We want our own AC servo motor for machine-tool feed axes and the bigger robot joints, because the builders who buy our amplifiers now get the motor elsewhere. It has to give 3 kW at 2000 rpm, 20 Nm at stall, 45 Nm peak and 3000 rpm top speed from our 200 to 240 V amplifier. Cogging must stay under 0.2 Nm peak to peak, or it shows on the cut surface. No brake and no fan. The amplifier needs absolute position, with turns still counted when the power is off, for a year at rest on the cabinet's 6 V, 2 Ah battery.

It bolts to an existing machine face: 174 mm square flange, four M12 on a 200 mm circle, 114.3 mm pilot (+0/-0.025) 3.2 mm high, plain 35 mm shaft (+0.01/0) standing out 79 mm. The power cable ends in a MIL-DTL-5015 plug for a 22-22 insert. The shaft sees up to 1960 N across and 590 N along. Motors sit side by side, so nothing may stand past the flange at the sides or below. Behind the mounting face there's 225 mm, and above the axis 140 mm, not counting the cable's plug. Keep it under 20 kg; fitters hang it from a hoist by M8 eyebolts. It lives in coolant spray at up to 40 °C, so IP65. Service must be able to swap the position sensor at the machine without soldering or disturbing the winding.

We'll build 30,000 a year and need a factory cost of no more than 380 euros. We're a motor maker, but there's money for only one large press tool, and our pressure die casting turns porous in sections over about 12 mm.

**Design reasoning**

**What the shaft and the amplifier demand**

- Rated torque is 3000 W / 209 rad/s = 14.3 Nm. Stall at 20 Nm sets the heating, and 45 Nm sets the peak current.
- The worst side load is 1960 N at the shaft's tip. The bearing centres are 115 mm apart and the tip is 98 mm ahead of the front one. The rear bearing carries 1960 × 98 / 115 = 1670 N and the front one 3630 N.

**Decisions**

1. **The core is the body.** A 5 mm aluminium tube inside the 174 mm limit would cut the core from 172 to about 164 mm across flats. Slots 4 mm shallower lose 23% of their area (318 against 416 mm²). So the eight-sided core stays bare between two cast housings, under a 0.4 mm elastic resin skin. Its corners hold the screws.

2. **Four M6 × 120 tie screws and six pins.** At 6 Nm each screw pulls about 5 kN, 20 kN together. Friction then holds 20,000 × 0.12 × 0.08 m = 190 Nm against 45 Nm. The rear bearing's load tips the front joint with 1670 N × 99 mm = 165 Nm, against some 1600 Nm of clamping. Three pins in each housing enter radial slots in the core, which keep it centred as the aluminium grows.

3. **Twelve tooth coils, eight poles.** A distributed winding must cross a 50 mm pole pitch at each end and would stand out about 25 mm. These coils stand out 13 mm. Each has 23 turns of two 1.5 mm wires, with four coils in series. With an estimated 1.67 mWb a pole, torque is 92 × 0.866 × 0.00167 × 4 × 3/√2 = 1.13 Nm/A, so 20 Nm takes 17.7 A.

4. **Buried flat magnets in two packs.** Flat 30 mm blocks on the rotor's surface would leave a gap of about 2.9 mm at their middles, and blocks ground to a curve cost more. Sixteen 30 × 5 × 37.2 mm blocks sit in pockets instead. Twelve teeth and eight poles cog 24 times a turn, every 15°. The rear pack is the same sheet turned over, which puts its poles 7.5° from the front ones, so the two packs largely cancel.

5. **One press tool for both cores.** The rotor sheet is 100.8 mm across and comes out of the stator's 102 mm bore. That meets the one-tool limit, and it saves the cost of about 4.7 kg of steel a motor, some 140 t a year.

6. **Fixed front bearing, sliding rear bearing.** A 6208 in front is held both ways by shoulders and circlips. The rear 6206 slides, pushed by a wave spring of 170 N. Its seat is a steel ring, because an aluminium seat would open about 0.04 mm more than the bearing over 60 K. Shaft bending at the 35 mm section, 84 mm from the tip, is 1960 × 84 / 4209 = 39 MPa. Even fourfold, for the fillet or circlip groove, that is 156 MPa, against about 250 MPa for C45 in rotating bending.

7. **A position sensor with its own bearings.** A disc on the motor shaft would save two bearings and a coupling. But the detector reads across 0.4 mm, and the motor shaft shifts when thrust beats the spring. So the disc has its own shaft in two 688 bearings, driven through a sprung cross coupling with 1.2 mm of axial float. Four M4 screws release the whole unit.

8. **A plug between winding and power socket.** With the shaft held still, one contact can carry 17.7 × √2 = 25 A continuously and 59 A at the 42 A peak. The plug is rated 30 A and 80 A peak. A moulded ring over the coil ends carries its header through the rear bulkhead, so the rear housing comes off without unsoldering.

9. **Gravity-cast housings.** An M8 eyebolt has a 13 mm shank and needs a solid lug, and the flange's ears are 15 mm thick under the washers. Both are too heavy for our pressure casting, so both housings are A356 from gravity dies. The thin sensor base is pressure cast in A380.

10. **Seals at every opening.** A 35 × 90 × 7 mm lip seal runs at 5.5 m/s at top speed. Resin seals the core and its joints, O-rings the sockets, copper rings the tie screws and 2 mm foam the cap.

**How each piece is made**

- Core sheets: M400-50A, 0.5 mm, progressive die. Pegs clinch them into packs, and a pierced last sheet parts each pack from the next.
- Housings and sensor base: cast with draft, then machined. The front bearing and seal seats are turned in one chucking with the pilot.
- Shaft: C45, turned, slotted, hardened under the seal and ground. Support ring and shrink ring: C45, turned.
- Rotor end plates: 5052 aluminium, stamped.
- End insulators, connection ring and coupling: PPS-GF40, moulded. Sensor holder and cap: PBT-GF30, moulded.
- Slot liners, wedges and label: polyester film, die cut; the liners are folded hot. Cap gasket: foam, die cut.
- Sensor shaft: stainless 304, headed and turned. Disc hub and bearing spacer: stainless 303, turned.
- Two FR4 boards, etched and populated.
- Bought: magnets, wire, rotor key, bearings, circlips, spring, seals, sockets, winding header and plug, thermistor, grommet, lamp, glass disc, resin, pins, screws, washers, nut, earth lug and board connectors.

**Leads**

- Three phase leads run from the socket to the winding plug. The earth lead has a loop, so it is the last to go taut.
- The thermistor lead passes the bulkhead through its own grommet, away from the power leads.
- The feedback harness is looped so that the cap lifts clear before it is unplugged.

**Closing the motor against its magnets**

1. Insulate, wind and wedge the stator. Fit thermistor, ring and header, crimp the jumpers and varnish.
2. Glue in the magnets, shrink both packs on the shaft, magnetise, balance and press on the rear bearing.
3. Put pins, support ring and spring in the rear housing, and set it on the stator with resin.
4. Press the pins into the front housing, drop the front bearing into it hot, fit its circlip, then press in the rotor and fit the shaft's circlip.
5. Hold the rotor between centres and lower the rear half over it on a guide quill. Tighten the tie screws, then apply the skin.
6. Fit power socket, winding plug, earth lead and oil seal.
7. Fit coupling and sensor unit, plug in, store the electrical zero and close the cap.

To change the sensor: eight cap screws, two plugs, four M4 screws, then store the new zero.

**Verdicts**

- Machine face, shaft and power connector: met, 174 mm flange, 200 mm circle, 114.275 to 114.3 mm pilot, 35 to 35.01 mm shaft, 22-22 insert.
- Behind the face: met, 202 of 225 mm. Above the axis: met, 125.5 of 140 mm. Sides and bottom: not shown; the rear housing's 173.8 mm leaves 0.1 mm a side, less than castings vary, so its die must be narrower.
- Mass: met, 17.3 of 20 kg. Hoisting: met, two M8 threads, for eyebolts rated 140 kg each.
- 3 kW at 2000 rpm: needs about 144 V; to be tested.
- 20 Nm at stall: the copper gives off about 3 × 17.7² × 0.14 Ω = 130 W; heating at 40 °C to be tested.
- 45 Nm: estimated at 42 A; to be tested.
- 3000 rpm: the winding makes about 205 V, so a 200 V supply needs some field weakening, and 20 Nm isn't available there. To be tested.
- Cogging: estimated 0.17 Nm; to be tested.
- 1960 N across: met for strength, by the sum in 6. Held at the tip all the time at 2000 rpm, it gives the front bearing only about (30 / 3.63)³ million turns, or 4,700 h. The buyer must say how long it acts; the front bearing may have to grow.
- 590 N along: met for strength, through the front bearing and its circlips (590 N / 152 mm² = 4 MPa on the shaft's groove), but it beats the 170 N spring, so the shaft shifts by the bearing's clearance; ask whether the axis allows it.
- IP65: to be tested.
- Absolute position and battery: the disc has an absolute track, and 2 Ah / 0.2 mA = 10,000 h at rest, over a year by sum for one motor; to be tested. Counting turns on that current allows the 50 mA lamp at most 0.4% of the time; the circuit is still to be worked out.
- Sensor swap: met for soldering and winding. In place, the cap must draw back 25 mm to pass the boards but has 23 mm; lower the boards or get more room.
- No brake, no fan: met.
- One large press tool and the casting limit: met, with 8 mm bosses in the sensor base; the rotor's end plates take a small die of their own.
- 30,000 a year: the dies and moulds are chosen for it; line rate to be tested.
- 380 euros: not costed; parts and labour must be priced before release. The nested sheets, tooth coils, flat magnets and moulded insulation serve it.

Two more weak spots remain. The front bearing's 0.055 mm grip in aluminium fades near 90 °C, and near 60 °C with the loosest pair; the bevelled circlip then still holds the ring endwise, but it can creep round. The seat needs a steel ring like the rear one's, or proof that it stays cooler. The coupling's plastic leaves stay bent for life, so their lasting spring force needs a test.

design.py (build123d, millimetres) builds the pieces and their assembly, and ends with product, the parts list, where each made piece names the folder of its shop programs. Its other words: bodies: what moves as one, the first standing still; joins: how the copies of a body hold; joints: a tree, each at 0 in the pose drawn; cables: drawn only; order: each copy with the way it comes from, and how far; show: about six seconds of the product at work; stands: false if it is held, hung or bolted down; mounted: what a wall, door or bench holds; in_place: wound, tied or threaded where it sits; carries: the load of its use; yearly: how many are made in a year; spec: the ratings, loads, sizes and flows of such a product; drives: what moves each axis; tolerances: datums, sizes and fits that matter, by piece. Part 1 of 3:

FILE: design.py
"""Flange-mounted AC servo motor: 3 kW at 2000 rpm, 20 Nm at stall, 8 poles, 12 tooth coils, absolute encoder.

Most pieces have z along the shaft toward the rear and y upward. Stations (_Z) count from the flange's mounting face.
"""
from functools import cache
from math import cos, degrees, pi, radians, sin, tan

from build123d import *


# Machine interface: 174 flange, four M12 on a 200 circle, 114.3 pilot, 35 x 79 plain shaft
FLANGE, FLANGE_CORNER, FLANGE_RIM, FLANGE_EDGE = 174, 11, 7, 0.5
BOLT_CIRCLE, BOLT_HOLE = 200, 13.5
EAR_R, EAR_H = 14.5, 16
EAR_NECK, BOLT_CORE, BOLT_SEAT = 20, 9, (26, 1)  # DIN 974-1 spot face for an ISO 7089 M12 washer
PILOT_D, PILOT_BAND, PILOT_H = 114.29, (-0.015, 0.01), 3.2  # 114.3 +0/-0.025
SHAFT_D, SHAFT_BAND, SHAFT_OUT, SHAFT_CHAMFER = 35, (0, 0.01), 79, 1.5
CENTRE_TAP, CENTRE_MOUTH = 6, 7.4
CENTRE_DEPTH, CENTRE_CONE = 12, 60

# Castings. The encoder's base is pressure die cast; ears and lugs are too heavy for that, so both housings are poured in gravity dies
STOCK, BASE_STOCK, DRAFT_OUT, DRAFT_IN = 1.2, 0.6, 1, 2
WALL, RIB, BOSS_R, SMALL_BOSS_R, CAST_R = 5, 4, 7, 5.5, 2
LEAD_IN, SMALL_EDGE = 0.5, 0.3
PITCH = {2: 0.4, 3: 0.5, 4: 0.7, 5: 0.8, 6: 1, 8: 1.25}
TAP_DRILL = {2: 1.6, 3: 2.5, 4: 3.3, 5: 4.2, 6: 5, 8: 6.8}
RUN_OUT = {3: 2, 4: 2, 6: 3, 8: 2}  # drilled below a blind thread
CLEARANCE = {2: 2.2, 3: 3.4, 4: 4.5, 5: 5.5, 6: 6.6}
DRILL_POINT = 140

# Tie screws and pins. Three pins of each housing enter radial slots of the stack: it fits one way only, and stays centred as the aluminium grows.
TIE_R, TIE_ANGLE, TIE_SINK_D = 85, 22.5, 11
TIE_SIZE, TIE_LENGTH, TIE_THREAD, TIE_SINK, TIE_CORE = 6, 120, 20, 9, (8.6, 22)
TIE_SEAL = (6.2, 9.9, 1)  # DIN 7603 A 6 x 10
PIN_R, PIN_ANGLES, PIN_D, PIN_GRIP, PIN_LENGTH, PIN_HOLE = 86, (157.5, 247.5, 337.5), 6, 0.02, 16, 9
PIN_SLOT = (8, PIN_D + 0.02)

# Lifting lugs, tapped for M8 eye bolts DIN 580, whose shank is 13 long
EYE_TAP, EYE_MOUTH, LUG_ROOT, LUG_FOOT = 8, 9, 30, 56
EYE_DEPTH = 14
FRONT_EYE, FRONT_LUG_X, FRONT_LUG_END, FRONT_LUG_R = (-49, 18.5), -59, 26, 9
REAR_EYE, REAR_LUG_X, REAR_LUG_Z, REAR_LUG_R = (52, 138.5), 60, (125, 146.5), (10, 6)

# Stations of the body
CORE_Z, CORE_END, PARTING_Z, REAR_END = 35, 110, 140, 164
CORE_AF, SKIN, BODY_R = 172, 0.4, 2
SKIN_LAP, SKIN_BEAD = 4, 1.2  # the elastic skin runs on as a bead in a rebate of each housing, and takes up their 0.07 of growth
REAR_AF, REAR_STEP = 173.8, 0.9
LABEL, LABEL_R, LABEL_Z, LABEL_T = 49, 1, 78, 0.2

# Front bearing 6208 and oil seal
SEAL_D, SEAL_RINGS = 90, (50, 68)
SEAL_DENTS = ((36.5, 10, 18, 3.5, 2.8), (22, 8, 40, 2.5, 2.2))  # pairs of dents in its face: radius, count, first angle, length and spacing
SEAL_W, SEAL_FLOOR_Z, SEAL_GRIP, LIP_GRIP = 7, 4, 0.3, 0.8
FRONT_BEARING, FRONT_BEARING_Z, HOUSING_GRIP = (40, 80, 18), 10, 0.055  # shrink fit that lasts to 90 C; the bearing's C4 clearance allows for it
BORE_CLIP, CLIP_BEVEL = (82.6, 2.5, 6.5), 15  # bevelled circlip as seated: outside, thickness, width. It wedges the ring against its shoulder
CLIP_GROOVE_D, CLIP_UNDERCUT = 84.5, 0.3  # room for the circlip to take up 0.25 more
SHAFT_CLIP = (37.5, 1.85, 1.75)  # DIN 471 40
FRONT_FLOOR, FRONT_HUB_D, FRONT_HUB_END, FRONT_SHOULDER_D, FRONT_RIB_END = 6, 92, 30.5, 72, 17

# Stator. The die interlocks the sheets into packs and counts them by the strip's gauge; each pack is pressed and gauged to its height +-0.25.
SHEET, INTERLOCK_D, INTERLOCK_H, INTERLOCK_GRIP = 0.5, 2, 0.3, 0.02  # half-sheared pegs, each tight in the pit of the next sheet
STATOR_LOCK_R, ROTOR_LOCK_R = 70, 33
SHEETS = round((CORE_END - CORE_Z) / SHEET)
TEETH, BORE_D, TOOTH_W = 12, 102, 14
SLOT_MOUTH, SLOT_TOP, SLOT_FLOOR, SLOT_R = 4.5, 53.5, 74.5, 1.5
LINER_T, LINER_CUFF, LIP_R, WEDGE_T, WEDGE_W = 0.25, 3, 0.6, 0.5, 13  # the wedge laps the liner's lips by 4, and both stand 3 out of the stack
SADDLE_H, SADDLE_R, FENCE_R, FENCE_T, INNER_FENCE_H, OUTER_FENCE_H = 5, 2, 75.4, 2, 11.5, 16.5
WIRE_PITCH, COIL_START = 1.65, 54.3
COIL_ROWS = (3, 3, 3, 4, 4, 4, 5, 5, 5, 5, 5)  # 23 turns of two 1.5 wires in hand

# Connection ring, with a lane for each phase and one for the star, and the plug between the winding and the power socket
LANE_R, LANE_PITCH, LANE_WALL, LANE_FLOOR, LANE_H, LANE_FILLET = 55.5, 5.7, 1.2, 1.5, 6, 0.7
PHASES = (("#c0281e", 60, 2), ("#e8e8e8", 90, 1), ("#202020", 120, 0))  # U, V, W: sleeve, first tooth and lane
STAR_TEETH, STAR_LANE, COIL_WINDOW, RING_KEY = (-30, 0, 30), 3, (32, 3.8), (4, 2)
HEADER_ANGLE, HEADER_FOOT, HEADER_PEG, PEG_PITCH = 45, (30, 12, 4.8), (3, 4), 24
SHROUD, SHROUD_WALL, PLUG_BODY, PLUG_DEPTH, LATCH, HEADER_WINDOW = (20, 9, 13), 1.2, (20, 9, 8), 9, (5, 1, 0.6), (22, 13)
THERMISTOR, SENSED_TOOTH, SENSOR_LEAD_D = (12, 4, 3), 180, 2.5

# Rotor: two packs, the rear one turned over, so that their poles stand half a cogging period apart
POLES, AIR_GAP, POLE_NOTCH_R, POLE_SLOPE, SKEW = 8, 0.6, 48.5, 29, 7.5
MAGNET, MAGNET_FLOOR, MAGNET_PLAY = (5, 30, 37.2), 39.5, 0.15
WINDOW = (26.5, 39, 8.5)  # base, apex and half width of the opening under a pole
ROTOR_BORE, SHRINK, KEY, KEY_SEAT = 44, 0.06, (6, 70), 3.5
PLATE_D, PLATE_T, RING_D, RING_W = 95, 3, 58, 7
COLLAR_D, SEAT_END, REAR_SHOULDER_D, STUB_D, SHAFT_END = 52, 121, 37, 22, 147
BEARING_GRIP, RELIEF = 0.01, (2, 0.2)  # k5 seats; DIN 509 E grinding reliefs
FRONT_SEAT_BAND, REAR_SEAT_BAND, ROTOR_BORE_BAND = (-0.008, 0.003), (-0.008, 0.001), (-0.035, 0.04)  # 40 k5, 30 k5, and a bore that always grips
DRIVE_SLOT, REAR_CENTRE = (4, 4.6), (8, 5.3, 2.5, 10)  # the centre's well, cone, pilot and depth

# Rear bearing 6206 in its support ring
REAR_BEARING, REAR_BEARING_Z, BEARING_SLIDE = (30, 62, 16), 126, 0.02
SPRING_ID, SPRING_T, SPRING_ROOM = 53, 0.6, 2.4
SPRING_H = SPRING_ROOM + 0.4  # 4.3 when free; drawn just into the bearing that it presses
SLEEVE_D, SLEEVE_PLAY, SUPPORT_D, SUPPORT_BORE = 72, 0.05, 96, 44
SUPPORT_Z, ENCODER_Z, SUPPORT_SCREW_R = 146, 155, 42
BULKHEAD_Z, REAR_HUB_D, REAR_HUB_Z = 138, 82, 132
EARTH_AT, EARTH_Z, EARTH_ANGLE = (-45, 47), 149, 275
VENT_R, VENT_ANGLES, VENT_D = 62, (70, 310), 6.5

# Power socket: MIL-DTL-5015 shell 22, insert 22-22, thread 1 3/8-18 UNEF
BLOCK, BLOCK_R, BLOCK_TOP, BLEND = 44, 4.5, 104.5, 1.5
BLOCK_BORE, BLOCK_CORE_END = 30.5, 54
SOCKET_FLANGE, SOCKET_FLANGE_T, SOCKET_SCREWS = 41, 2.8, 31.75
SOCKET_D, SOCKET_BORE, SOCKET_H, SOCKET_TPI = 34.9, 30.5, 21, 18
CONTACT_D, CONTACT_PITCH, CONTACT_TOP = 3.6, 10, 20
SOCKET_BACK_D, SOCKET_BACK, INSERT_TOP, CUP_END = 31.75, 8, 4, 16
BARREL_BORE = (32.5, 10)  # milled for the socket's rear barrel
SOCKET_GASKET, GASKET_SEAT = (35, 2), (40, 1.55)  # O-ring, bore and cord, squeezed 22% when the flange is down on the block

# Encoder
BASE_SQUARE, BASE_T, BASE_PILOT_D, BASE_PILOT_H = 70, 4, 64, 6  # the pilot guides before the coupling meets, and the screws bite only once that is in
BASE_D, BASE_ROOM_D, DECK_Z, DECK_T, DECK_D = 67, 59, 172, 4, 62.8
SMALL_BEARING, SMALL_BEARING_Z, SPACER_D, SPACER_W = (8, 16, 5), 157.5, 15.9, 2.5  # 688
SMALL_HUB_D, SMALL_SHOULDER_D, SMALL_COLLAR_D, DRIVE_HEAD = 23, 14, 10, (17, 6.5)
COUPLING_D, COUPLING_T, COUPLING_FLOAT, BAR_L, BAR_T, CENTRE_BOSS_R = 18, 2, 0.6, 16, 2, 3.6
LEAF_T, LEAF_BEND = 0.8, 0.09  # each slot bends a leaf of the coupling so far
DISC_D, DISC_BORE, DISC_T, DISC_PLAY, TRACK_R = 48, 12, 1.1, 0.3, 19
DISC_HUB_D, HUB_BORE = 17, 7
CHIP_H, READ_GAP = 0.9, 0.4  # the detector chip's height, and the air between it and the disc's pattern
LAMP = (4.7, 5.4, 0.5, 6)  # TO-46 lens can: can, flange, the flange's thickness, height
HOLDER_ID, HOLDER_T, HOLDER_H, HOLDER_LIP = 63.2, 2, 8.5, 1.5
POST_R, POST_ANGLE, POST_D = 28, 60, 6.6
BOARD_T, MAIN_BOARD_D, MAIN_BOARD_Z, LAMP_Z = 1.6, 64, 184, 183.5
DETECTOR_OUTLINE = [(10, -15, 1), (27, -15, 1), (30.5, -5, 1), (30.5, 5, 1), (27, 15, 1), (10, 15, 1)]
DETECTOR_SCREWS, TRIM_HOLE = [(25, -11.5), (25, 11.5)], 2.5  # beyond the disc's rim, in holes that let the board be trimmed by 0.25
LINK_X, LINK_PINS, LINK_PITCH, LINK_HOLE, LAMP_PITCH, LAMP_HOLE = 27.5, 6, 1.27, 0.65, 2.54, 0.7
LINK_W, LINK_PIN, LINK_SOCKET_H = 2.1, 0.4, 4.3

# Cap and feedback socket
CAP_AF, CAP_SKIRT, CAP_DRAFT = 170.6, 8, 2
CAP_END, CAP_WALL, DOME_D, TOWER_W, TOWER_TOP = 202, 2.5, 82, 40, 54
CAP_SCREW_R, CAP_SEAT, CAP_WELL_D, CAP_RIM, CAP_BOSS_R = 84, 3, 9.6, 4.5, 7.5
FOAM_T, CAP_FOOT = 2, (7.6, 1.3)  # eight feet stop the cap with its foam gasket squeezed 35%
FEEDBACK_Z, FEEDBACK_THREAD, FEEDBACK_FLAT, FEEDBACK_BACK = 187, 12, 5.3, 11
RING_CORD, RING_GROOVE = 1.5, 1.15

# Worked out from the sizes above
CORE_L = CORE_END - CORE_Z
CAP_Z = REAR_END + CAP_FOOT[1]
SKIN_AF = CORE_AF + 2 * SKIN
FRONT_SHOULDER_Z = FRONT_BEARING_Z + FRONT_BEARING[2]
SPRING_Z = REAR_BEARING_Z + REAR_BEARING[2]
SECOND_BEARING_Z = SMALL_BEARING_Z + SMALL_BEARING[2] + SPACER_W
SMALL_SHOULDER_Z = SECOND_BEARING_Z + SMALL_BEARING[2]
HEAD_Z = SHAFT_END + COUPLING_T + 2 * COUPLING_FLOAT
DISC_Z = DECK_Z + BOARD_T + CHIP_H + READ_GAP
RING_Z = CORE_END + OUTER_FENCE_H
LANES = [LANE_R + k * LANE_PITCH for k in range(4)]
KEY_ANGLE = 90  # half the skew off the line between two poles
KEY_Z = (CORE_Z + CORE_END) / 2


def polar(r, angle):
    return r * cos(radians(angle)), r * sin(radians(angle))


def ring_of(r, count, first=0):
    return [polar(r, first + 360 * k / count) for k in range(count)]


def slope(angle):
    return tan(radians(angle))


def swung(corners, angle):
    """Corners (x, y, radius) turned about the axis."""
    c, s = polar(1, angle)
    return [(x * c - y * s, x * s + y * c, *r) for x, y, *r in corners]


def both_sides(half):
    """An outline that is symmetric about x, from its corners on the +y side."""
    return [(x, -y, *r) for x, y, *r in reversed(half) if y] + half


def octagon(flats, r=BODY_R):
    return [(x, y, r) for x, y in ring_of(flats / 2 / cos(pi / 8), 8, 22.5)]


def square(side, r):
    return [(sx * side / 2, sy * side / 2, r) for sx, sy in ((1, 1), (-1, 1), (-1, -1), (1, -1))]


TIES = ring_of(TIE_R, 4, TIE_ANGLE)
TIE_BOSSES = ring_of(TIE_R + 0.7, 4, TIE_ANGLE)
PINS = [polar(PIN_R, a) for a in PIN_ANGLES]
BOLTS = ring_of(BOLT_CIRCLE / 2, 4, 45)
SUPPORT_SCREWS = ring_of(SUPPORT_SCREW_R, 4)
ENCODER_SCREWS = ring_of(SUPPORT_SCREW_R, 4, 45)
CAP_SCREWS = ring_of(CAP_SCREW_R, 8, TIE_ANGLE)
POSTS = ring_of(POST_R, 3, POST_ANGLE)
SENSOR_WAY = polar(LANES[STAR_LANE], SENSED_TOOTH)
VENTS = [SENSOR_WAY, *[polar(VENT_R, a) for a in VENT_ANGLES]]
HEADER_PLACE = Location((*polar(LANES[1], HEADER_ANGLE), 0), (0, 0, HEADER_ANGLE))
STATOR_LOCKS, ROTOR_LOCKS = ring_of(STATOR_LOCK_R, TEETH), ring_of(ROTOR_LOCK_R, POLES, SKEW / 2)
SOCKET_HOLES = [(x, y) for x, y, _ in square(SOCKET_SCREWS, 0)]
CONTACTS = [(x, y) for x, y, _ in square(CONTACT_PITCH, 0)]
LETTERED = dict(zip("CBAD", CONTACTS))  # insert 22-22: seen on the pins' tips, A, B, C and D run clockwise from the key
LINK_HOLES = [(LINK_X, (k - (LINK_PINS - 1) / 2) * LINK_PITCH) for k in range(LINK_PINS)]
LAMP_HOLES = [(TRACK_R, -LAMP_PITCH / 2), (TRACK_R, LAMP_PITCH / 2)]
TOOTH_ANGLES = [360 * k / TEETH for k in range(TEETH)]
SLOT_ANGLES = [a + 180 / TEETH for a in TOOTH_ANGLES]
POLE_ANGLES = [360 * (k + 0.5) / POLES + SKEW / 2 for k in range(POLES)]


def outline(corners, plane=Plane.XY):
    """A sketch through corners (x, y) or (x, y, radius)."""
    if sum(a[0] * b[1] - b[0] * a[1] for a, b in zip(corners, [*corners[1:], corners[0]])) < 0:
        corners = corners[::-1]
    with BuildSketch(plane) as sketch:
        Polygon(*[c[:2] for c in corners], align=None)
        for radius in sorted({c[2] for c in corners if len(c) > 2 and c[2]}):
            spots = [Vector(c[:2]) for c in corners if c[2:] == (radius,)]
            fillet([v for v in sketch.vertices() if any((Vector(v) - s).length < 1e-4 for s in spots)], radius)
    return sketch.sketch


def section(*corners):
    """Half of a round piece, through corners (radius, z), ready to revolve about z."""
    return outline(list(corners), Plane.XZ)


def upright(x, y, z):
    """A place on top of the motor, with its z pointing up and its y toward the shaft's end."""
    return Location((x, y, z), (-90, 0, 0))


def drilled(*steps, point=True):
    """A stepped hole that runs down from z = 0 through (diameter, depth) pairs and ends in the drill's point."""
    d, depth = steps[-1]
    with BuildPart() as hole:
        revolve(section((0, 0), *[(w / 2, -z) for w, z in steps], (0, -depth - point * d / 2 / slope(DRILL_POINT / 2))), Axis.Z)
    return hole.part


def drill_depth(size, depth):
    return depth + RUN_OUT[size]


def tapped(size, depth, mouth=None, through=False, cone=90):
    """A countersunk tapped hole, its thread at the major diameter."""
    mouth = mouth or size + 0.4
    thread = [(mouth, 0), (size, (mouth - size) / 2 / slope(cone / 2)), (size, depth)]
    return drilled(*thread, point=False) if through else drilled(*thread, (TAP_DRILL[size], depth), (TAP_DRILL[size], drill_depth(size, depth)))


def core_pin(d, depth, angle=DRAFT_IN):
    """The tapered hole that a die's pin leaves, from z = 0 down."""
    with BuildPart() as pin:
        revolve(section((0, 0), (d / 2, 0), (d / 2 - depth * slope(angle), -depth), (0, -depth)), Axis.Z)
    return pin.part


def drafted(plan, foot, top, angle, edge=0):
    """A block on plan that narrows by its draft from z = foot to z = top, where its edge may be rounded."""
    with BuildPart() as block:
        with BuildSketch(Plane.XY.offset(foot)):
            add(plan)
        extrude(amount=top - foot)
        ends = block.faces().sort_by(Axis.Z, reverse=top < foot)
        draft(ends[1:-1], Plane((0, 0, foot), z_dir=(0, 0, top - foot)), angle)
        if edge:
            fillet(block.faces().sort_by(Axis.Z, reverse=top < foot)[-1].edges(), edge)
    return block.part


def between_bosses(flats, blend, *bosses):
    """An eight-sided opening, less the bosses (places, radius) that stand in its corners."""
    with BuildSketch() as opening:
        add(outline(octagon(flats, 0)))
        for places, radius in bosses:
            with Locations(*places):
                Circle(radius, mode=Mode.SUBTRACT)
        fillet(opening.vertices(), blend)
    return opening.sketch


def rib(inner, outer, foot, first, last):
    """A drafted radial rib along x, with fillets to the floor at z = foot, whose top runs from z = first at its inner end to z = last."""
    root, high = RIB / 2 + 0.5, max(first, last) + 1
    flank = [(root + 2, foot - 1), (root + 2, foot), (root, foot, 1.6), (root - (high - foot) * slope(DRAFT_IN), high)]
    with BuildPart() as part:
        extrude(outline(flank + [(-y, *rest) for y, *rest in reversed(flank)], Plane.YZ.offset(inner)), outer - inner)
        split(bisect_by=Plane((inner, 0, first), z_dir=(first - last, 0, outer - inner)), keep=Keep.BOTTOM)
    return part.part


def edges_at(part, z, within):
    """The edges that lie flat at z, no further than within from the axis."""
    return [e for e in part.edges() if all(abs(p.Z - z) < 1e-3 and p.X ** 2 + p.Y ** 2 < within ** 2 for p in e.positions((0, 0.3, 0.6, 1)))]


def mouths(part, d, z):
    """The edges of the holes of diameter d that open at z."""
    return [e for e in edges_at(part, z, FLANGE) if e.geom_type == GeomType.CIRCLE and abs(2 * e.radius - d) < 1e-3]


# ---------------------------------------------------------------- housings

FLANGE_OUTLINE = [c for a in range(0, 360, 90) for c in swung([(FLANGE / 2, FLANGE / 2 - FLANGE_CORNER, 3), (FLANGE / 2 - FLANGE_CORNER, FLANGE / 2, 3)], a)]
FRONT_EYE_PLACE = upright(FRONT_EYE[0], FLANGE / 2, FRONT_EYE[1])
FRONT_SEAT_R = (FRONT_BEARING[1] - HOUSING_GRIP) / 2
FRONT_BORE = [(SEAL_D / 2 + LEAD_IN, -PILOT_H), (SEAL_D / 2, -PILOT_H + LEAD_IN), (SEAL_D / 2, SEAL_FLOOR_Z),
              (FRONT_SEAT_R + LEAD_IN, SEAL_FLOOR_Z), (FRONT_SEAT_R, SEAL_FLOOR_Z + LEAD_IN),
              (FRONT_SEAT_R, FRONT_SHOULDER_Z, 0.4), (FRONT_SHOULDER_D / 2, FRONT_SHOULDER_Z), (FRONT_SHOULDER_D / 2, FRONT_HUB_END + 1)]
PIN_REAM = PIN_D - PIN_GRIP
PIN_BORE = [(PIN_REAM + 2 * LEAD_IN, 0), (PIN_REAM, LEAD_IN), (PIN_REAM, PIN_HOLE), (PIN_D - 0.2, PIN_HOLE), (PIN_D - 0.2, PIN_HOLE + 1)]


def clip_flank(r):
    """The station of the circlip's bevel, and of the groove's flank that it wedges on, at radius r."""
    return FRONT_BEARING_Z - BORE_CLIP[1] + (r - FRONT_SEAT_R + LEAD_IN) * slope(CLIP_BEVEL)


def rebate(start, end):
    """A housing's body where it steps in under the skin's bead"""
    return drafted(outline(octagon(SKIN_AF - 2 * SKIN_BEAD)), start, end, DRAFT_OUT)


def coil_room():
    """The opening of both housings toward the stack."""
    return between_bosses(SKIN_AF - 2 * WALL, 2 * CAST_R, (TIE_BOSSES, BOSS_R), (PINS, SMALL_BOSS_R))


@cache
def front_casting():
    """The front housing as it leaves the die, which parts at the flange's face."""
    rim, half, ear = CORE_Z + STOCK, FLANGE / 2, BOLTS[1]
    pilot, seal, seat = PILOT_D / 2 + STOCK, SEAL_D / 2 - STOCK, FRONT_BEARING[1] / 2 - STOCK
    with BuildPart() as casting:
        # eight-sided body, flange plate and bolt ears
        add(drafted(outline(octagon(FLANGE)), -STOCK, CORE_Z - SKIN_LAP, DRAFT_OUT))
        add(rebate(CORE_Z - SKIN_LAP, rim))
        add(drafted(outline(FLANGE_OUTLINE), -STOCK, FLANGE_RIM, DRAFT_OUT))
        with BuildSketch(mode=Mode.PRIVATE) as ears:
            with PolarLocations(BOLT_CIRCLE / 2, 4, 45):
                Circle(EAR_R)
                Rectangle(EAR_R + WALL, EAR_NECK, align=(Align.MAX, Align.CENTER))
            with Locations(ear):  # web to the lifting lug
                Rectangle(FRONT_EYE[0] - ear[0], EAR_R, align=(Align.MIN, Align.MIN))
        add([drafted(plan, FLANGE_RIM, EAR_H, 2 * DRAFT_IN) for plan in ears.faces()])
        # lifting lug
        with BuildPart() as lug:
            add(drafted(outline([(FRONT_LUG_X - 0.6, half), (FRONT_LUG_X - 0.6, LUG_FOOT), (-LUG_ROOT, LUG_FOOT), (-LUG_ROOT, half)]), -STOCK, FRONT_LUG_END, DRAFT_OUT))
            fillet(lug.faces().sort_by(Axis.Z)[-1].edges().sort_by(Axis.X)[0], FRONT_LUG_R)
        fillet(edges_at(casting, EAR_H, half + 1), BLEND)
        # room for the coil ends, bearing hub and ribs
        add(drafted(coil_room(), rim, FRONT_FLOOR, DRAFT_IN, CAST_R), mode=Mode.SUBTRACT)
        hub, foot = FRONT_HUB_D / 2, FRONT_HUB_D / 2 + (FRONT_HUB_END - FRONT_FLOOR) * slope(DRAFT_IN)
        revolve(section((0, -PILOT_H - STOCK), (pilot, -PILOT_H - STOCK), (pilot + 0.2, -STOCK, 1.5), (pilot + 3, -STOCK), (pilot + 3, FRONT_FLOOR),
                        (foot, FRONT_FLOOR, 3), (hub, FRONT_HUB_END, 1), (0, FRONT_HUB_END)), Axis.Z)
        with PolarLocations(0, 8, TIE_ANGLE):
            add(rib(hub - 2, TIE_R + 4, FRONT_FLOOR, FRONT_RIB_END + 2, FRONT_RIB_END - 2))
        # cored bore and holes
        revolve(section((0, -PILOT_H - STOCK), (seal, -PILOT_H - STOCK), (seal - 0.5, SEAL_FLOOR_Z - STOCK, CAST_R), (seat, SEAL_FLOOR_Z - STOCK),
                        (seat - 0.8, FRONT_SHOULDER_Z - STOCK, CAST_R), (FRONT_SHOULDER_D / 2 - STOCK, FRONT_SHOULDER_Z - STOCK),
                        (FRONT_SHOULDER_D / 2 - STOCK - 0.3, FRONT_HUB_END), (0, FRONT_HUB_END)), Axis.Z, mode=Mode.SUBTRACT)
        with Locations(*[(x, y, EAR_H) for x, y in BOLTS]):
            add(core_pin(BOLT_CORE, EAR_H + STOCK), mode=Mode.SUBTRACT)
        with Locations(*[(x, y, rim) for x, y in TIES]):
            add(core_pin(*TIE_CORE), mode=Mode.SUBTRACT)
        with Locations(*[Location((x, y, -STOCK), (180, 0, 0)) for x, y in TIES]):
            add(core_pin(TIE_SINK_D - 2 * STOCK, TIE_SINK), mode=Mode.SUBTRACT)
    return casting.part


def make_front_housing():
    pilot, mouth, floor, behind = PILOT_D / 2, FRONT_SEAT_R - LEAD_IN, CLIP_GROOVE_D / 2, FRONT_BEARING_Z + CLIP_UNDERCUT
    with BuildPart() as housing:
        add(front_casting())
        # mounting face and pilot
        revolve(section((0, -PILOT_H), (pilot - LEAD_IN, -PILOT_H), (pilot, -PILOT_H + LEAD_IN), (pilot, 0, 0.4), (FLANGE, 0), (FLANGE, -10), (0, -10)), Axis.Z, mode=Mode.SUBTRACT)
        # seats of seal and bearing, and the circlip's groove
        revolve(section((0, -PILOT_H), *FRONT_BORE, (0, FRONT_BORE[-1][1])), Axis.Z, mode=Mode.SUBTRACT)
        revolve(section((mouth, clip_flank(mouth)), (floor, clip_flank(floor)), (floor, behind), (mouth, behind)), Axis.Z, mode=Mode.SUBTRACT)
        # face for the stack, with the reamed holes for its pins
        split(bisect_by=Plane.XY.offset(CORE_Z), keep=Keep.BOTTOM)
        with Locations(*[(x, y, CORE_Z) for x, y in PINS]):
            add(drilled(*PIN_BORE), mode=Mode.SUBTRACT)
        with Locations(*BOLTS):
            Hole(BOLT_HOLE / 2)
        with Locations(*[(x, y, EAR_H - BOLT_SEAT[1]) for x, y in BOLTS]):  # spot faces for the bolts' washers
            Cylinder(BOLT_SEAT[0] / 2, CORE_Z, align=(Align.CENTER, Align.CENTER, Align.MIN), mode=Mode.SUBTRACT)
        with Locations(*[Location((x, y, 0), (180, 0, 0)) for x, y in TIES]):
            CounterBoreHole(CLEARANCE[TIE_SIZE] / 2, TIE_SINK_D / 2, TIE_SINK, CORE_Z)
        # broken edges: round the mounting face, at both mouths of the bolt holes, and at the tie screws' wells
        chamfer(housing.faces().filter_by(Plane.XY).sort_by(SortBy.AREA)[-1].outer_wire().edges(), FLANGE_EDGE)
        chamfer(mouths(housing, BOLT_HOLE, 0) + mouths(housing, BOLT_HOLE, EAR_H - BOLT_SEAT[1]) + mouths(housing, TIE_SINK_D, 0), SMALL_EDGE)
        with Locations(FRONT_EYE_PLACE):
            add(tapped(EYE_TAP, EYE_DEPTH, EYE_MOUTH), mode=Mode.SUBTRACT)
    return housing.part


REAR_EYE_PLACE = upright(REAR_EYE[0], REAR_AF / 2, REAR_EYE[1])
REAR_ROOM_AF = REAR_AF - 2 * REAR_STEP - 2 * (REAR_END - PARTING_Z) * slope(DRAFT_IN) - 2 * CAP_RIM
CAP_THREAD, SOCKET_THREAD = 10, 9


def block_core():
    """The way for the leads, through the socket block and the bulkhead."""
    with BuildPart() as core:
        with Locations(upright(0, BLOCK_TOP + STOCK, PARTING_Z)):
            add(core_pin(BLOCK_BORE, BLOCK_TOP + STOCK - BLOCK_CORE_END))
        fillet(core.faces().sort_by(Axis.Y)[0].edges(), 3 * CAST_R)
    return core.part


def rear_lug(flats, end, angle, lug_end):
    """Half of the rear lifting lug, blended into the flank that it stands on."""
    top, reach, way = REAR_AF / 2, REAR_LUG_X + 3 * BLEND, 1 if end > PARTING_Z else -1
    with BuildPart() as lug:
        add(drafted(outline([(LUG_ROOT - 10, LUG_FOOT), (REAR_LUG_X, LUG_FOOT), (REAR_LUG_X, top + 20), (LUG_ROOT - 10, top + 20)]), PARTING_Z, lug_end, DRAFT_OUT))
        fillet(lug.faces().sort_by(Axis.Z, reverse=way > 0)[0].edges().sort_by(Axis.X)[-1], REAR_LUG_R[way > 0])
        add(drafted(outline(swung(both_sides([(flats / 2, 70), (40, 70)]), 45)), PARTING_Z, end, angle))
        fillet([e for e in lug.edges(Select.NEW) if abs(e.center().Z - PARTING_Z) > 0.5 and e.center().X > LUG_ROOT and e.center().Y > LUG_FOOT + 1], BLEND)
        add(drafted(outline([(LUG_ROOT, LUG_FOOT), (reach, LUG_FOOT), (reach, top), (LUG_ROOT, top)]), PARTING_Z, lug_end + way * 2 * BLEND, DRAFT_OUT), mode=Mode.INTERSECT)
    return lug.part


def rear_half(flats, corner_r, end, angle, lug_end):
    """The outside of the rear housing from the parting to one end: body, socket block and lifting lug."""
    top, block, ahead = REAR_AF / 2, BLOCK / 2, 1 if end < PARTING_Z else -1
    lean = block * slope(DRAFT_OUT)
    with BuildPart() as half:
        add(drafted(outline(octagon(flats, corner_r)), PARTING_Z, end, angle))
        plan = [(block, 0), (block - lean, ahead * block, BLOCK_R), (lean - block, ahead * block, BLOCK_R), (-block, 0)]
        extrude(outline(plan, Plane(upright(0, top - 3, PARTING_Z))), BLOCK_TOP + STOCK - top + 3)
        fillet([e for e in half.edges(Select.NEW) if abs(e.center().Z - PARTING_Z) > 1], BLEND)
        add(rear_lug(flats, end, angle, lug_end))
    return half.part


@cache
def rear_casting():
    """The rear housing as it leaves the die, which parts across the middle of the socket block."""
    front, rear, back = CORE_END - STOCK, REAR_END + STOCK, BULKHEAD_Z + WALL
    hub, bore = REAR_HUB_D / 2, SLEEVE_D / 2 - STOCK
    with BuildPart() as casting:
        add(rear_half(REAR_AF, BODY_R, CORE_END + SKIN_LAP, DRAFT_OUT, REAR_LUG_Z[0]))
        add(rebate(CORE_END + SKIN_LAP, front))
        add(rear_half(REAR_AF - 2 * REAR_STEP, 4, rear, DRAFT_IN, REAR_LUG_Z[1]))
        # rooms before and behind the bulkhead
        add(drafted(coil_room(), front, BULKHEAD_Z, DRAFT_IN, CAST_R), mode=Mode.SUBTRACT)
        add(drafted(between_bosses(REAR_ROOM_AF, 2 * CAST_R, (CAP_SCREWS, CAP_BOSS_R)), rear, back, DRAFT_IN, CAST_R), mode=Mode.SUBTRACT)
        # hub for the support ring, its screw bosses, ribs and the earth boss
        with BuildSketch(mode=Mode.PRIVATE) as plan:
            Circle(hub)
            with Locations(*SUPPORT_SCREWS):
                Circle(SMALL_BOSS_R)
            fillet(plan.vertices().filter_by(lambda v: Vector(v).length < hub + 1), 2 * CAST_R)
        add(drafted(plan.sketch, BULKHEAD_Z, REAR_HUB_Z, DRAFT_IN))
        add(drafted(plan.sketch, back, SUPPORT_Z + STOCK, DRAFT_IN))
        with BuildSketch(mode=Mode.PRIVATE) as earth:
            with Locations(EARTH_AT):
                Circle(SMALL_BOSS_R)
        add(drafted(earth.sketch, back, EARTH_Z + STOCK, 2 * DRAFT_IN))
        fillet(edges_at(casting, BULKHEAD_Z, 2 * hub - 7) + edges_at(casting, back, 2 * hub - 7), 1.5)
        with PolarLocations(0, 4, TIE_ANGLE):
            add(rib(hub - 2, TIE_R + 3, back, SUPPORT_Z - 1.2, SUPPORT_Z + 2))
        # cored bore and holes
        revolve(section((0, REAR_HUB_Z), (bore, REAR_HUB_Z), (bore - 0.5, PARTING_Z), (bore, SUPPORT_Z + STOCK), (0, SUPPORT_Z + STOCK)), Axis.Z, mode=Mode.SUBTRACT)
        add(block_core(), mode=Mode.SUBTRACT)
        with BuildSketch(mode=Mode.PRIVATE) as window:  # for the winding's header
            with Locations(HEADER_PLACE):
                RectangleRounded(*HEADER_WINDOW, CAST_R)
        for face in (BULKHEAD_Z, back):
            add(drafted(window.sketch, PARTING_Z, face, -2 * DRAFT_IN), mode=Mode.SUBTRACT)
        with Locations(*[(x, y, back) for x, y in VENTS]):  # the casting is screwed down through these for milling; the thermistor's lead passes one
            add(drilled((VENT_D + 0.4, 0), (VENT_D, back - PARTING_Z), (VENT_D + 0.4, WALL), point=False), mode=Mode.SUBTRACT)
    return casting.part


def make_rear_housing():
    bore = SLEEVE_D / 2
    with BuildPart() as housing:
        add(rear_casting())
        # faces for the stack, the cap and the power socket
        split(bisect_by=Plane.XY.offset(CORE_END), keep=Keep.TOP)
        split(bisect_by=Plane.XY.offset(REAR_END), keep=Keep.BOTTOM)
        split(bisect_by=Plane(upright(0, BLOCK_TOP, 0)), keep=Keep.BOTTOM)
        # seat for the support ring, and the earth's spot face
        revolve(section((0, REAR_HUB_Z - 1), (bore, REAR_HUB_Z - 1), (bore, SUPPORT_Z - LEAD_IN), (bore + LEAD_IN, SUPPORT_Z),
                        (SUPPORT_D / 2 + 1, SUPPORT_Z), (SUPPORT_D / 2 + 1, REAR_END), (0, REAR_END)), Axis.Z, mode=Mode.SUBTRACT)
        with Locations((*EARTH_AT, EARTH_Z + 1)):
            Cylinder(SMALL_BOSS_R + 1, 2, mode=Mode.SUBTRACT)
        # holes from the front
        with Locations(*[Location((x, y, CORE_END), (180, 0, 0)) for x, y in TIES]):
            add(tapped(TIE_SIZE, TIE_THREAD), mode=Mode.SUBTRACT)
        with Locations(*[Location((x, y, CORE_END), (180, 0, 0)) for x, y in PINS]):
            add(drilled(*PIN_BORE), mode=Mode.SUBTRACT)
        # holes from the rear
        with Locations(*[(x, y, SUPPORT_Z) for x, y in SUPPORT_SCREWS]):
            add(tapped(5, SUPPORT_Z - REAR_HUB_Z, through=True), mode=Mode.SUBTRACT)
        with Locations((*EARTH_AT, EARTH_Z)):
            add(tapped(4, EARTH_Z - BULKHEAD_Z, through=True), mode=Mode.SUBTRACT)
        with Locations(*[(x, y, REAR_END) for x, y in CAP_SCREWS]):
            add(tapped(4, CAP_THREAD), mode=Mode.SUBTRACT)
        # bore for the socket's barrel and seat of its gasket
        with Locations(upright(0, BLOCK_TOP, PARTING_Z)):
            CounterBoreHole(BARREL_BORE[0] / 2, GASKET_SEAT[0] / 2, GASKET_SEAT[1], BARREL_BORE[1])
        # holes from above
        with Locations(*[upright(x, BLOCK_TOP, PARTING_Z + z) for x, z in SOCKET_HOLES]):
            add(tapped(3, SOCKET_THREAD), mode=Mode.SUBTRACT)
        with Locations(REAR_EYE_PLACE):
            add(tapped(EYE_TAP, EYE_DEPTH, EYE_MOUTH), mode=Mode.SUBTRACT)
    return housing.part


SPRING_FLOOR_Z = SPRING_Z + SPRING_ROOM
REGISTER_Z = ENCODER_Z - BASE_PILOT_H - 0.5


def make_support_ring():
    sleeve, seat, register, flange = (SLEEVE_D - SLEEVE_PLAY) / 2, REAR_BEARING[1] / 2 + BEARING_SLIDE / 2, BASE_PILOT_D / 2, SUPPORT_D / 2
    front, c = REAR_BEARING_Z, LEAD_IN
    with BuildPart() as ring:
        revolve(section((seat + 2 * c, front), (sleeve - 2 * c, front), (sleeve, front + 2 * c), (sleeve, SUPPORT_Z, 0.4), (flange - c, SUPPORT_Z), (flange, SUPPORT_Z + c),
                        (flange, ENCODER_Z - c), (flange - c, ENCODER_Z), (register + c, ENCODER_Z), (register, ENCODER_Z - c), (register, REGISTER_Z, 0.4),
                        (SUPPORT_BORE / 2, REGISTER_Z), (SUPPORT_BORE / 2, SPRING_FLOOR_Z), (seat + RELIEF[1], SPRING_FLOOR_Z),
                        (seat + RELIEF[1], SPRING_FLOOR_Z - RELIEF[0]), (seat, SPRING_FLOOR_Z - RELIEF[0]), (seat, front + 2 * c)), Axis.Z)
        with Locations(*SUPPORT_SCREWS):
            Hole(CLEARANCE[5] / 2, 2 * ENCODER_Z)
        with Locations(*[(x, y, ENCODER_Z) for x, y in ENCODER_SCREWS]):
            add(tapped(4, ENCODER_Z - SUPPORT_Z, through=True), mode=Mode.SUBTRACT)
    return ring.part


# ---------------------------------------------------------------- stator

def slot_flank(s):
    """Half the slot's width at s from the axis, along the slot's middle."""
    return s * slope(180 / TEETH) - TOOTH_W / 2 / cos(pi / TEETH)


SLOT_CORNER = (SLOT_FLOOR, slot_flank(SLOT_FLOOR))
SLOT = both_sides([(*SLOT_CORNER, SLOT_R), (SLOT_TOP, slot_flank(SLOT_TOP), 0.3), (SLOT_TOP, SLOT_MOUTH / 2, 0.3), (BORE_D / 2 - 2, SLOT_MOUTH / 2)])


def sheet_of(plan, locks, pierced):
    """A lamination with its interlocks; the last of each pack is pierced in their place, which parts it from the next pack."""
    with BuildPart() as lamination:
        extrude(plan, SHEET)
        with BuildSketch():
            with Locations(*locks):
                Circle(INTERLOCK_D / 2)
        extrude(amount=SHEET if pierced else INTERLOCK_H, mode=Mode.SUBTRACT)
        if not pierced:
            with BuildSketch(Plane.XY.offset(SHEET)):
                with Locations(*locks):
                    Circle((INTERLOCK_D + INTERLOCK_GRIP) / 2)
            extrude(amount=INTERLOCK_H)
    return lamination.part


def stator_plan():
    with BuildSketch() as plan:
        add(outline(octagon(CORE_AF)))
        Circle(BORE_D / 2, mode=Mode.SUBTRACT)
        with PolarLocations(0, TEETH, SLOT_ANGLES[0]):
            add(outline(SLOT), mode=Mode.SUBTRACT)
        with Locations(*TIES):
            Circle(CLEARANCE[TIE_SIZE] / 2, mode=Mode.SUBTRACT)
        with Locations(*[Location(pin, angle) for pin, angle in zip(PINS, PIN_ANGLES)]):
            SlotOverall(*PIN_SLOT, mode=Mode.SUBTRACT)
    return plan.sketch


def make_stator_lamination():
    return sheet_of(stator_plan(), STATOR_LOCKS, pierced=False)


def make_stator_end_lamination():
    return sheet_of(stator_plan(), STATOR_LOCKS, pierced=True)


def make_core_skin():
    with BuildPart() as skin:
        extrude(outline(octagon(SKIN_AF, BODY_R + SKIN), Plane.XY.offset(CORE_Z - SKIN_LAP)), CORE_L + 2 * SKIN_LAP)
        extrude(outline(octagon(CORE_AF), Plane.XY.offset(CORE_Z)), CORE_L, mode=Mode.SUBTRACT)
        add([rebate(CORE_Z - SKIN_LAP, CORE_Z), rebate(CORE_END + SKIN_LAP, CORE_END)], mode=Mode.SUBTRACT)
    return skin.part


def make_end_insulator():
    inner, half, lean = BORE_D / 2 + 0.4, TOOTH_W / 2, OUTER_FENCE_H * slope(DRAFT_OUT)
    with BuildPart() as insulator:
        # outer fence, on the yoke
        revolve(section((FENCE_R, 0), (FENCE_R + FENCE_T, 0), (FENCE_R + FENCE_T - lean, OUTER_FENCE_H), (FENCE_R + lean, OUTER_FENCE_H)), Axis.Z)
        # a saddle and an inner fence on each tooth
        with BuildPart(mode=Mode.PRIVATE) as tooth:
            extrude(outline([(-half, 0), (half, 0), (half, SADDLE_H, SADDLE_R), (-half, SADDLE_H, SADDLE_R)], Plane.YZ.offset(inner + FENCE_T / 2)), FENCE_R - inner)
            fence = [(*polar(r, a), 0.5) for r, angles in ((inner, (-11, -4, 4, 11)), (inner + FENCE_T, (11, 4, -4, -11))) for a in angles]
            extrude(outline([c[:2] for c in fence]), INNER_FENCE_H, taper=DRAFT_OUT)
            extrude(outline(both_sides([(FENCE_R - 0.5, half - FENCE_T, 1), (inner + FENCE_T + 0.5, half - FENCE_T, 1)])), SADDLE_H - FENCE_T, taper=3, mode=Mode.SUBTRACT)
        with PolarLocations(0, TEETH):
            add(tooth.part)
        # notch that clocks the connection ring
        with Locations((0, -FENCE_R, OUTER_FENCE_H)):
            Box(RING_KEY[0] + 0.2, 4 * FENCE_T, 2 * RING_KEY[1] + 0.4, mode=Mode.SUBTRACT)
    return insulator.part


LINER = both_sides([(*SLOT_CORNER, SLOT_R), (SLOT_TOP, slot_flank(SLOT_TOP), LIP_R), (SLOT_TOP, SLOT_MOUTH / 2)])


def make_slot_liner():  # with a lip folded under each tooth tip
    with BuildPart() as liner:
        with BuildSketch():
            with BuildLine():
                FilletPolyline(*[c[:2] for c in LINER], radius=[c[2] for c in LINER[1:-1]])
                offset(amount=LINER_T, side=Side.LEFT, closed=True)
            make_face()
        extrude(amount=CORE_L + 2 * LINER_CUFF)
    return liner.part


WEDGE_L = CORE_L + 2 * LINER_CUFF
WEDGE = both_sides([(WEDGE_L / 2, WEDGE_W / 2, 1), (-WEDGE_L / 2, WEDGE_W / 2, 1)])


def make_slot_wedge():
    with BuildPart() as wedge:
        extrude(outline(WEDGE), WEDGE_T)
    return wedge.part


def make_coil():
    side = TOOTH_W / 2 + LINER_T
    with BuildPart() as coil:
        with BuildSketch(Plane.YZ, mode=Mode.PRIVATE) as former:
            RectangleRounded(2 * side, CORE_L + 2 * SADDLE_H, SADDLE_R)
        with BuildSketch() as turns:
            with BuildLine():
                at = (COIL_START, side)
                for row, deep in enumerate(COIL_ROWS):
                    x, y = COIL_START + row * WIRE_PITCH, side + (deep - 0.35) * WIRE_PITCH
                    if abs(at[1] - y) > 0.01:
                        Line(at, (x, y))
                    at = (x + WIRE_PITCH, y)
                    ThreePointArc((x, y), (x + WIRE_PITCH / 2, side + deep * WIRE_PITCH), at)
                Polyline(at, (at[0], side), (COIL_START, side))
            make_face()
        sweep(turns.sketch, former.sketch.face().outer_wire())
    return coil.part

def make_thermistor():
    with BuildPart() as bead:
        Box(*THERMISTOR, align=(Align.CENTER, Align.CENTER, Align.MIN))
        fillet(bead.edges().filter_by(Axis.X), 1)
    return bead.part


# Windows of the connection ring: radius, middle and span
RING_WINDOWS = [(LANES[lane], first + 90 * k, degrees(COIL_WINDOW[0] / LANES[lane])) for _, first, lane in PHASES for k in range(4)]
RING_WINDOWS += [(LANES[STAR_LANE], STAR_TEETH[1], STAR_TEETH[2] - STAR_TEETH[0])]
RING_RIM, RING_SPIGOT = FENCE_R + FENCE_T, (FENCE_R - 0.8, FENCE_R + 0.2, 1.5)


def make_connection_ring():
    walls, half, lean = [r - LANE_PITCH / 2 for r in (*LANES, LANES[-1] + LANE_PITCH)], LANE_WALL / 2, 0.08
    comb = [c for r in reversed(walls) for c in ((r + half + lean, LANE_FLOOR, LANE_FILLET), (r + half, LANE_H), (r - half, LANE_H), (r - half - lean, LANE_FLOOR, LANE_FILLET))]
    inner, outer, deep = RING_SPIGOT
    with BuildPart() as ring:
        # floor, walls between the lanes, and the spigot and key that enter the insulator's fence
        revolve(section((comb[-1][0], 0), (inner, 0, LANE_FILLET), (inner, -deep), (outer - SMALL_EDGE, -deep), (outer, SMALL_EDGE - deep), (outer, 0),
                        (RING_RIM, 0), (RING_RIM, LANE_FLOOR), *comb[:-1], comb[-1][:2]), Axis.Z)
        with Locations((0, 0.2 - RING_RIM, 0)):
            Box(RING_KEY[0], FENCE_T + 0.4, RING_KEY[1], align=(Align.CENTER, Align.MIN, Align.MAX))
        # windows through which the coils' ends come up
        with BuildSketch():
            for r, middle, span in RING_WINDOWS:
                with BuildLine(mode=Mode.PRIVATE) as arc:
                    CenterArc((0, 0), r, middle - span / 2, span)
                SlotArc(arc.edge(), COIL_WINDOW[1])
        extrude(amount=LANE_FLOOR + LANE_FILLET, both=True, mode=Mode.SUBTRACT)
        # notch, open to the rim, into which the thermistor's lead is laid with its plug on
        with BuildSketch() as notch:
            SlotCenterPoint(polar(RING_RIM, SENSED_TOOTH), SENSOR_WAY, SENSOR_LEAD_D + 0.6)
        extrude(amount=LANE_H, taper=-DRAFT_OUT, mode=Mode.SUBTRACT)
        extrude(notch.sketch, -deep, mode=Mode.SUBTRACT)
        # two cored pillars with pegs for the header
        with BuildSketch():
            with Locations(HEADER_PLACE), Locations((-PEG_PITCH / 2 + 0.6, 0), (PEG_PITCH / 2 - 0.6, 0)):
                RectangleRounded(6, 4.6, 0.8)
        extrude(amount=LANE_H, taper=DRAFT_OUT)
        with Locations(HEADER_PLACE * Pos(0, 0, LANE_H)), GridLocations(PEG_PITCH, 1, 2, 1):
            add(peg_of(*HEADER_PEG))
        with Locations(HEADER_PLACE * Rot(180, 0, 0)), GridLocations(PEG_PITCH - 1.2, 1, 2, 1):
            add(core_pin(2, LANE_H - LANE_FLOOR), mode=Mode.SUBTRACT)
    return ring.part


def peg_of(d, height):
    """A peg on z = 0 with a lead-in."""
    with BuildPart() as peg:
        revolve(section((0, 0), (d / 2, 0), (d / 2, height - LEAD_IN), (d / 2 - LEAD_IN, height), (0, height)), Axis.Z)
    return peg.part


HEADER_H = HEADER_FOOT[2] + SHROUD[2]
PLUG_NOSE, CATCH_Z = (SHROUD[0] - 2 * SHROUD_WALL, SHROUD[1] - 2 * SHROUD_WALL), -5


def keyed_nose(play):
    """The plug's nose, with one corner cut off so that it goes in one way only."""
    x, y = PLUG_NOSE[0] / 2 - play, PLUG_NOSE[1] / 2 - play
    return outline([(x, -y), (x, y - 2), (x - 2, y), (-x, y), (-x, -y)])


def make_winding_header():  # its foot is wider than the bulkhead's window, which keeps it down when the plug is pulled
    side, catch = -SHROUD[1] / 2, HEADER_H + CATCH_Z
    with BuildPart() as header:
        Box(*HEADER_FOOT, align=(Align.CENTER, Align.CENTER, Align.MIN))
        Box(*SHROUD[:2], HEADER_H, align=(Align.CENTER, Align.CENTER, Align.MIN))
        with BuildSketch(Plane.XY.offset(HEADER_H)):
            add(keyed_nose(0))
        extrude(amount=-PLUG_DEPTH, mode=Mode.SUBTRACT)
        extrude(outline([(side, catch), (side - LATCH[2], catch), (side, catch + 2)], Plane.YZ), LATCH[0] / 2, both=True)
        with GridLocations(PEG_PITCH, 1, 2, 1):
            Hole(HEADER_PEG[0] / 2 - 0.03)
        with GridLocations(LANE_PITCH, 1, 3, 1):  # contacts: a crimp barrel in each lane, and a pin
            Box(3, 4, LANE_H - LANE_FLOOR - 0.5, align=(Align.CENTER, Align.CENTER, Align.MAX))
            Cylinder(1, HEADER_H - 2, align=(Align.CENTER, Align.CENTER, Align.MIN))
    return header.part


def make_winding_plug():  # with its leads out at the side, and a latch
    side, (width, thick, barb), top = -SHROUD[1] / 2, LATCH, PLUG_BODY[2]
    arm = side - barb - 0.1
    with BuildPart() as plug:
        extrude(keyed_nose(0.1), PLUG_DEPTH - 0.5, dir=(0, 0, -1))
        chamfer(plug.faces().sort_by(Axis.Z)[0].edges(), LEAD_IN)
        with GridLocations(LANE_PITCH, 1, 3, 1):
            Hole(1)
        Box(*PLUG_BODY, align=(Align.CENTER, Align.CENTER, Align.MIN))
        extrude(outline([(side, top), (arm - thick, top), (arm - thick, CATCH_Z - 1.5), (arm, CATCH_Z - 1.5), (side - 0.1, CATCH_Z - 0.1), (arm, CATCH_Z - 0.1),
                         (arm, top - 1.5), (side, top - 1.5)], Plane.YZ), width / 2, both=True)
    return plug.part


# ---------------------------------------------------------------- rotor

NOTCH = polar(POLE_NOTCH_R, 180 / POLES)
POLE_APEX = NOTCH[0] + NOTCH[1] * slope(POLE_SLOPE)
POLE_CROWN = (POLE_APEX - BORE_D / 2 + AIR_GAP) / (1 / cos(radians(POLE_SLOPE)) - 1)
ROTOR_OUTLINE = [c for a in POLE_ANGLES for c in swung([(POLE_APEX, 0, POLE_CROWN), (*NOTCH, 2)], a)]
POCKET_TOP, POCKET_SIDE = MAGNET_FLOOR + MAGNET[0] + MAGNET_PLAY, MAGNET[1] / 2 + MAGNET_PLAY
POCKET = both_sides([(POCKET_TOP, POCKET_SIDE + 1.9, 0.4), (POCKET_TOP - 1.2, POCKET_SIDE + 2.1, 0.4),  # flux barriers, behind bridges of 1
                     (MAGNET_FLOOR + 1, POCKET_SIDE, 0.4), (MAGNET_FLOOR, POCKET_SIDE, 0.3)])
ROTOR_WINDOW = both_sides([(WINDOW[1], 0, 2), (WINDOW[0], WINDOW[2], 2)])
KEY_TOP = ROTOR_BORE / 2 - KEY_SEAT + KEY[0]
KEYWAY = swung(both_sides([(KEY_TOP + 0.3, KEY[0] / 2 + 0.05, 0.3), (ROTOR_BORE / 2 - 2, KEY[0] / 2 + 0.05, 0.3)]), KEY_ANGLE)


def rotor_plan():
    with BuildSketch() as plan:
        add(outline(ROTOR_OUTLINE))
        Circle(ROTOR_BORE / 2, mode=Mode.SUBTRACT)
        add(outline(KEYWAY), mode=Mode.SUBTRACT)
        with PolarLocations(0, POLES, POLE_ANGLES[0]):
            add(outline(POCKET), mode=Mode.SUBTRACT)
            add(outline(ROTOR_WINDOW), mode=Mode.SUBTRACT)
    return plan.sketch


def make_rotor_lamination():
    return sheet_of(rotor_plan(), ROTOR_LOCKS, pierced=False)


def make_rotor_end_lamination():
    return sheet_of(rotor_plan(), ROTOR_LOCKS, pierced=True)


def make_magnet():
    with BuildPart() as magnet:
        Box(*MAGNET, align=(Align.MIN, Align.CENTER, Align.MIN))
        chamfer(magnet.edges(), 0.4)
    return magnet.part


PLATE_BORE = ROTOR_BORE + 0.2


def make_end_plate():
    with BuildPart() as plate:
        with BuildSketch():
            Circle(PLATE_D / 2)
            Circle(PLATE_BORE / 2, mode=Mode.SUBTRACT)
        extrude(amount=PLATE_T)
    return plate.part


def bush(bore, outside, width, edge):
    """A plain ring on z = 0 with its four edges broken."""
    with BuildPart() as ring:
        with BuildSketch(Plane.XZ) as half:
            with Locations(((bore + outside) / 4, width / 2)):
                Rectangle((outside - bore) / 2, width)
            chamfer(half.vertices(), edge)
        revolve(axis=Axis.Z)
    return ring.part


def make_shrink_ring():
    return bush(ROTOR_BORE, RING_D, RING_W, LEAD_IN)


def relief(d, shoulder, way):
    """Corners of a grinding relief, from the seat to its shoulder; way is the direction from the seat to the shoulder."""
    return [(d / 2, shoulder - way * RELIEF[0]), (d / 2 - RELIEF[1], shoulder - way * (RELIEF[0] - 0.8)), (d / 2 - RELIEF[1], shoulder, 0.4)]


FRONT_SEAT_D, ROTOR_SEAT_D, REAR_SEAT_D = FRONT_BEARING[0] + BEARING_GRIP, ROTOR_BORE + SHRINK, REAR_BEARING[0] + BEARING_GRIP
STEP_Z, STEP_R, COLLAR_END = SEAL_FLOOR_Z + 1, 0.6, CORE_Z - PLATE_T  # the seal's track is ground into the step's fillet, 2.5 past the lip
CENTRE_SINK = DRIVE_SLOT[1] + (REAR_CENTRE[0] - REAR_CENTRE[1]) / 2 / slope(DRILL_POINT / 2)


def make_shaft():
    tip, c, groove = -SHAFT_OUT, LEAD_IN, FRONT_BEARING_Z - SHAFT_CLIP[1]
    with BuildPart() as shaft:
        revolve(section(
            (0, tip), (SHAFT_D / 2 - SHAFT_CHAMFER, tip), (SHAFT_D / 2, tip + SHAFT_CHAMFER), (SHAFT_D / 2, STEP_Z, STEP_R),
            # front bearing's seat with its circlip groove
            (FRONT_SEAT_D / 2 - c, STEP_Z), (FRONT_SEAT_D / 2, STEP_Z + c), (FRONT_SEAT_D / 2, groove), (SHAFT_CLIP[0] / 2, groove),
            (SHAFT_CLIP[0] / 2, FRONT_BEARING_Z), (FRONT_SEAT_D / 2, FRONT_BEARING_Z), *relief(FRONT_SEAT_D, FRONT_SHOULDER_Z, 1),
            # collar and the rotor's seat
            (COLLAR_D / 2 - c, FRONT_SHOULDER_Z), (COLLAR_D / 2, FRONT_SHOULDER_Z + c), (COLLAR_D / 2, COLLAR_END - c), (COLLAR_D / 2 - c, COLLAR_END),
            *relief(ROTOR_SEAT_D, COLLAR_END, -1)[::-1], (ROTOR_SEAT_D / 2, SEAT_END - 2 * c), (ROTOR_SEAT_D / 2 - 2 * c, SEAT_END),
            # rear bearing's seat and the stub for the coupling
            (REAR_SHOULDER_D / 2, SEAT_END, 0.4), (REAR_SHOULDER_D / 2, REAR_BEARING_Z - c), (REAR_SHOULDER_D / 2 - c, REAR_BEARING_Z),
            *relief(REAR_SEAT_D, REAR_BEARING_Z, -1)[::-1], (REAR_SEAT_D / 2, SPRING_Z - c), (REAR_SEAT_D / 2 - c, SPRING_Z),
            (STUB_D / 2, SPRING_Z, 0.4), (STUB_D / 2, SHAFT_END - c), (STUB_D / 2 - c, SHAFT_END), (0, SHAFT_END)), Axis.Z)
        with Locations(Location((0, 0, tip), (180, 0, 0))):
            add(tapped(CENTRE_TAP, CENTRE_DEPTH, CENTRE_MOUTH, cone=CENTRE_CONE), mode=Mode.SUBTRACT)
        # rear centre, sunk below the coupling's slot so that it still serves for grinding; slot and key seat
        well, mouth, pilot, depth = REAR_CENTRE
        with Locations((0, 0, SHAFT_END)):
            add(drilled((well, 0), (well, DRIVE_SLOT[1]), (mouth, CENTRE_SINK), (pilot, CENTRE_SINK + (mouth - pilot) / 2 / slope(CENTRE_CONE / 2)), (pilot, depth)), mode=Mode.SUBTRACT)
            Box(2 * STUB_D, DRIVE_SLOT[0], 2 * DRIVE_SLOT[1], mode=Mode.SUBTRACT)
        with BuildSketch(Plane(KEY_PLACE)):
            SlotOverall(KEY[1], KEY[0])
        extrude(amount=KEY[0], mode=Mode.SUBTRACT)
    return shaft.part


KEY_PLACE = Plane((*polar(ROTOR_BORE / 2 - KEY_SEAT, KEY_ANGLE), KEY_Z), (0, 0, 1), (*polar(1, KEY_ANGLE), 0)).location


def make_key():  # DIN 6885 A
    with BuildPart() as key:
        with BuildSketch():
            SlotOverall(KEY[1], KEY[0])
        extrude(amount=KEY[0])
        chamfer(key.faces().sort_by(Axis.Z)[-1].edges(), 0.3)
    return key.part


# ---------------------------------------------------------------- bearings, clips and seals

def ball_row(bore, outside):
    """Pitch radius and ball radius of a deep-groove bearing."""
    return (bore + outside) / 4, 0.145 * (outside - bore)


def inner_ring(bore, outside, width):
    pitch, ball = ball_row(bore, outside)
    with BuildPart() as ring:
        add(bush(bore, 2 * (pitch - 0.6 * ball), width, width / 25))
        with Locations((0, 0, width / 2)):
            Torus(pitch, ball + 0.02, mode=Mode.SUBTRACT)
    return ring.part


def outer_ring(bore, outside, width):  # with two shields, and the balls as the ring that they sweep
    pitch, ball = ball_row(bore, outside)
    lip, land, r, c, t = pitch - 0.6 * ball + 0.1, pitch + 0.6 * ball, outside / 2, width / 25, width / 16
    with BuildPart() as ring:
        revolve(section((lip, t), (land, t), (land, 0), (r - c, 0), (r, c), (r, width - c), (r - c, width), (land, width), (land, width - t), (lip, width - t),
                        (lip, width - 1.6 * t), (land, width - 1.6 * t), (land, 1.6 * t), (lip, 1.6 * t)), Axis.Z)
        with Locations((0, 0, width / 2)):
            Torus(pitch, ball)
    return ring.part


def circlip(groove, thickness, band, gap):
    """A circlip as it lies in its groove; band is its width, negative for one in a bore."""
    way = 1 if band > 0 else -1
    eye = groove / 2 + band - way * 0.3
    with BuildPart() as clip:
        with BuildSketch():
            Circle(max(groove / 2, groove / 2 + band))
            Circle(min(groove / 2, groove / 2 + band), mode=Mode.SUBTRACT)
            with Locations(polar(eye, 90 - gap - 3.6 * 57 / eye), polar(eye, 90 + gap + 3.6 * 57 / eye)):
                Circle(3)
                Circle(1.25, mode=Mode.SUBTRACT)
            add(outline([(0, 0), polar(groove, 90 - gap), polar(groove, 90 + gap)]), mode=Mode.SUBTRACT)
        extrude(amount=thickness)
    return clip.part


def make_bore_circlip():
    outside, thickness, width = BORE_CLIP
    start, end = FRONT_SEAT_R - LEAD_IN, outside / 2 + 1
    with BuildPart() as clip:
        add(circlip(outside, thickness, -width, 12))
        revolve(section((start, 0), (end, 0), (end, clip_flank(end) - clip_flank(start))), Axis.Z, mode=Mode.SUBTRACT)
    return clip.part


def make_shaft_circlip():
    return circlip(SHAFT_CLIP[0], SHAFT_CLIP[2], 4.4, 6)


def make_wave_spring():  # a gap-type spring of four waves
    inner, outer = SPRING_ID / 2, REAR_BEARING[1] / 2 - 0.5
    with BuildPart() as spring:
        for k in range(47):
            angle = 7.5 * k + 7.5
            z = (SPRING_H - SPRING_T) / 2 * (1 - cos(radians(4 * angle)))
            with BuildSketch(Plane.XZ.rotated((0, 0, angle))):
                with Locations(((inner + outer) / 2, z + SPRING_T / 2)):
                    Rectangle(outer - inner, SPRING_T)
        loft()
    return spring.part
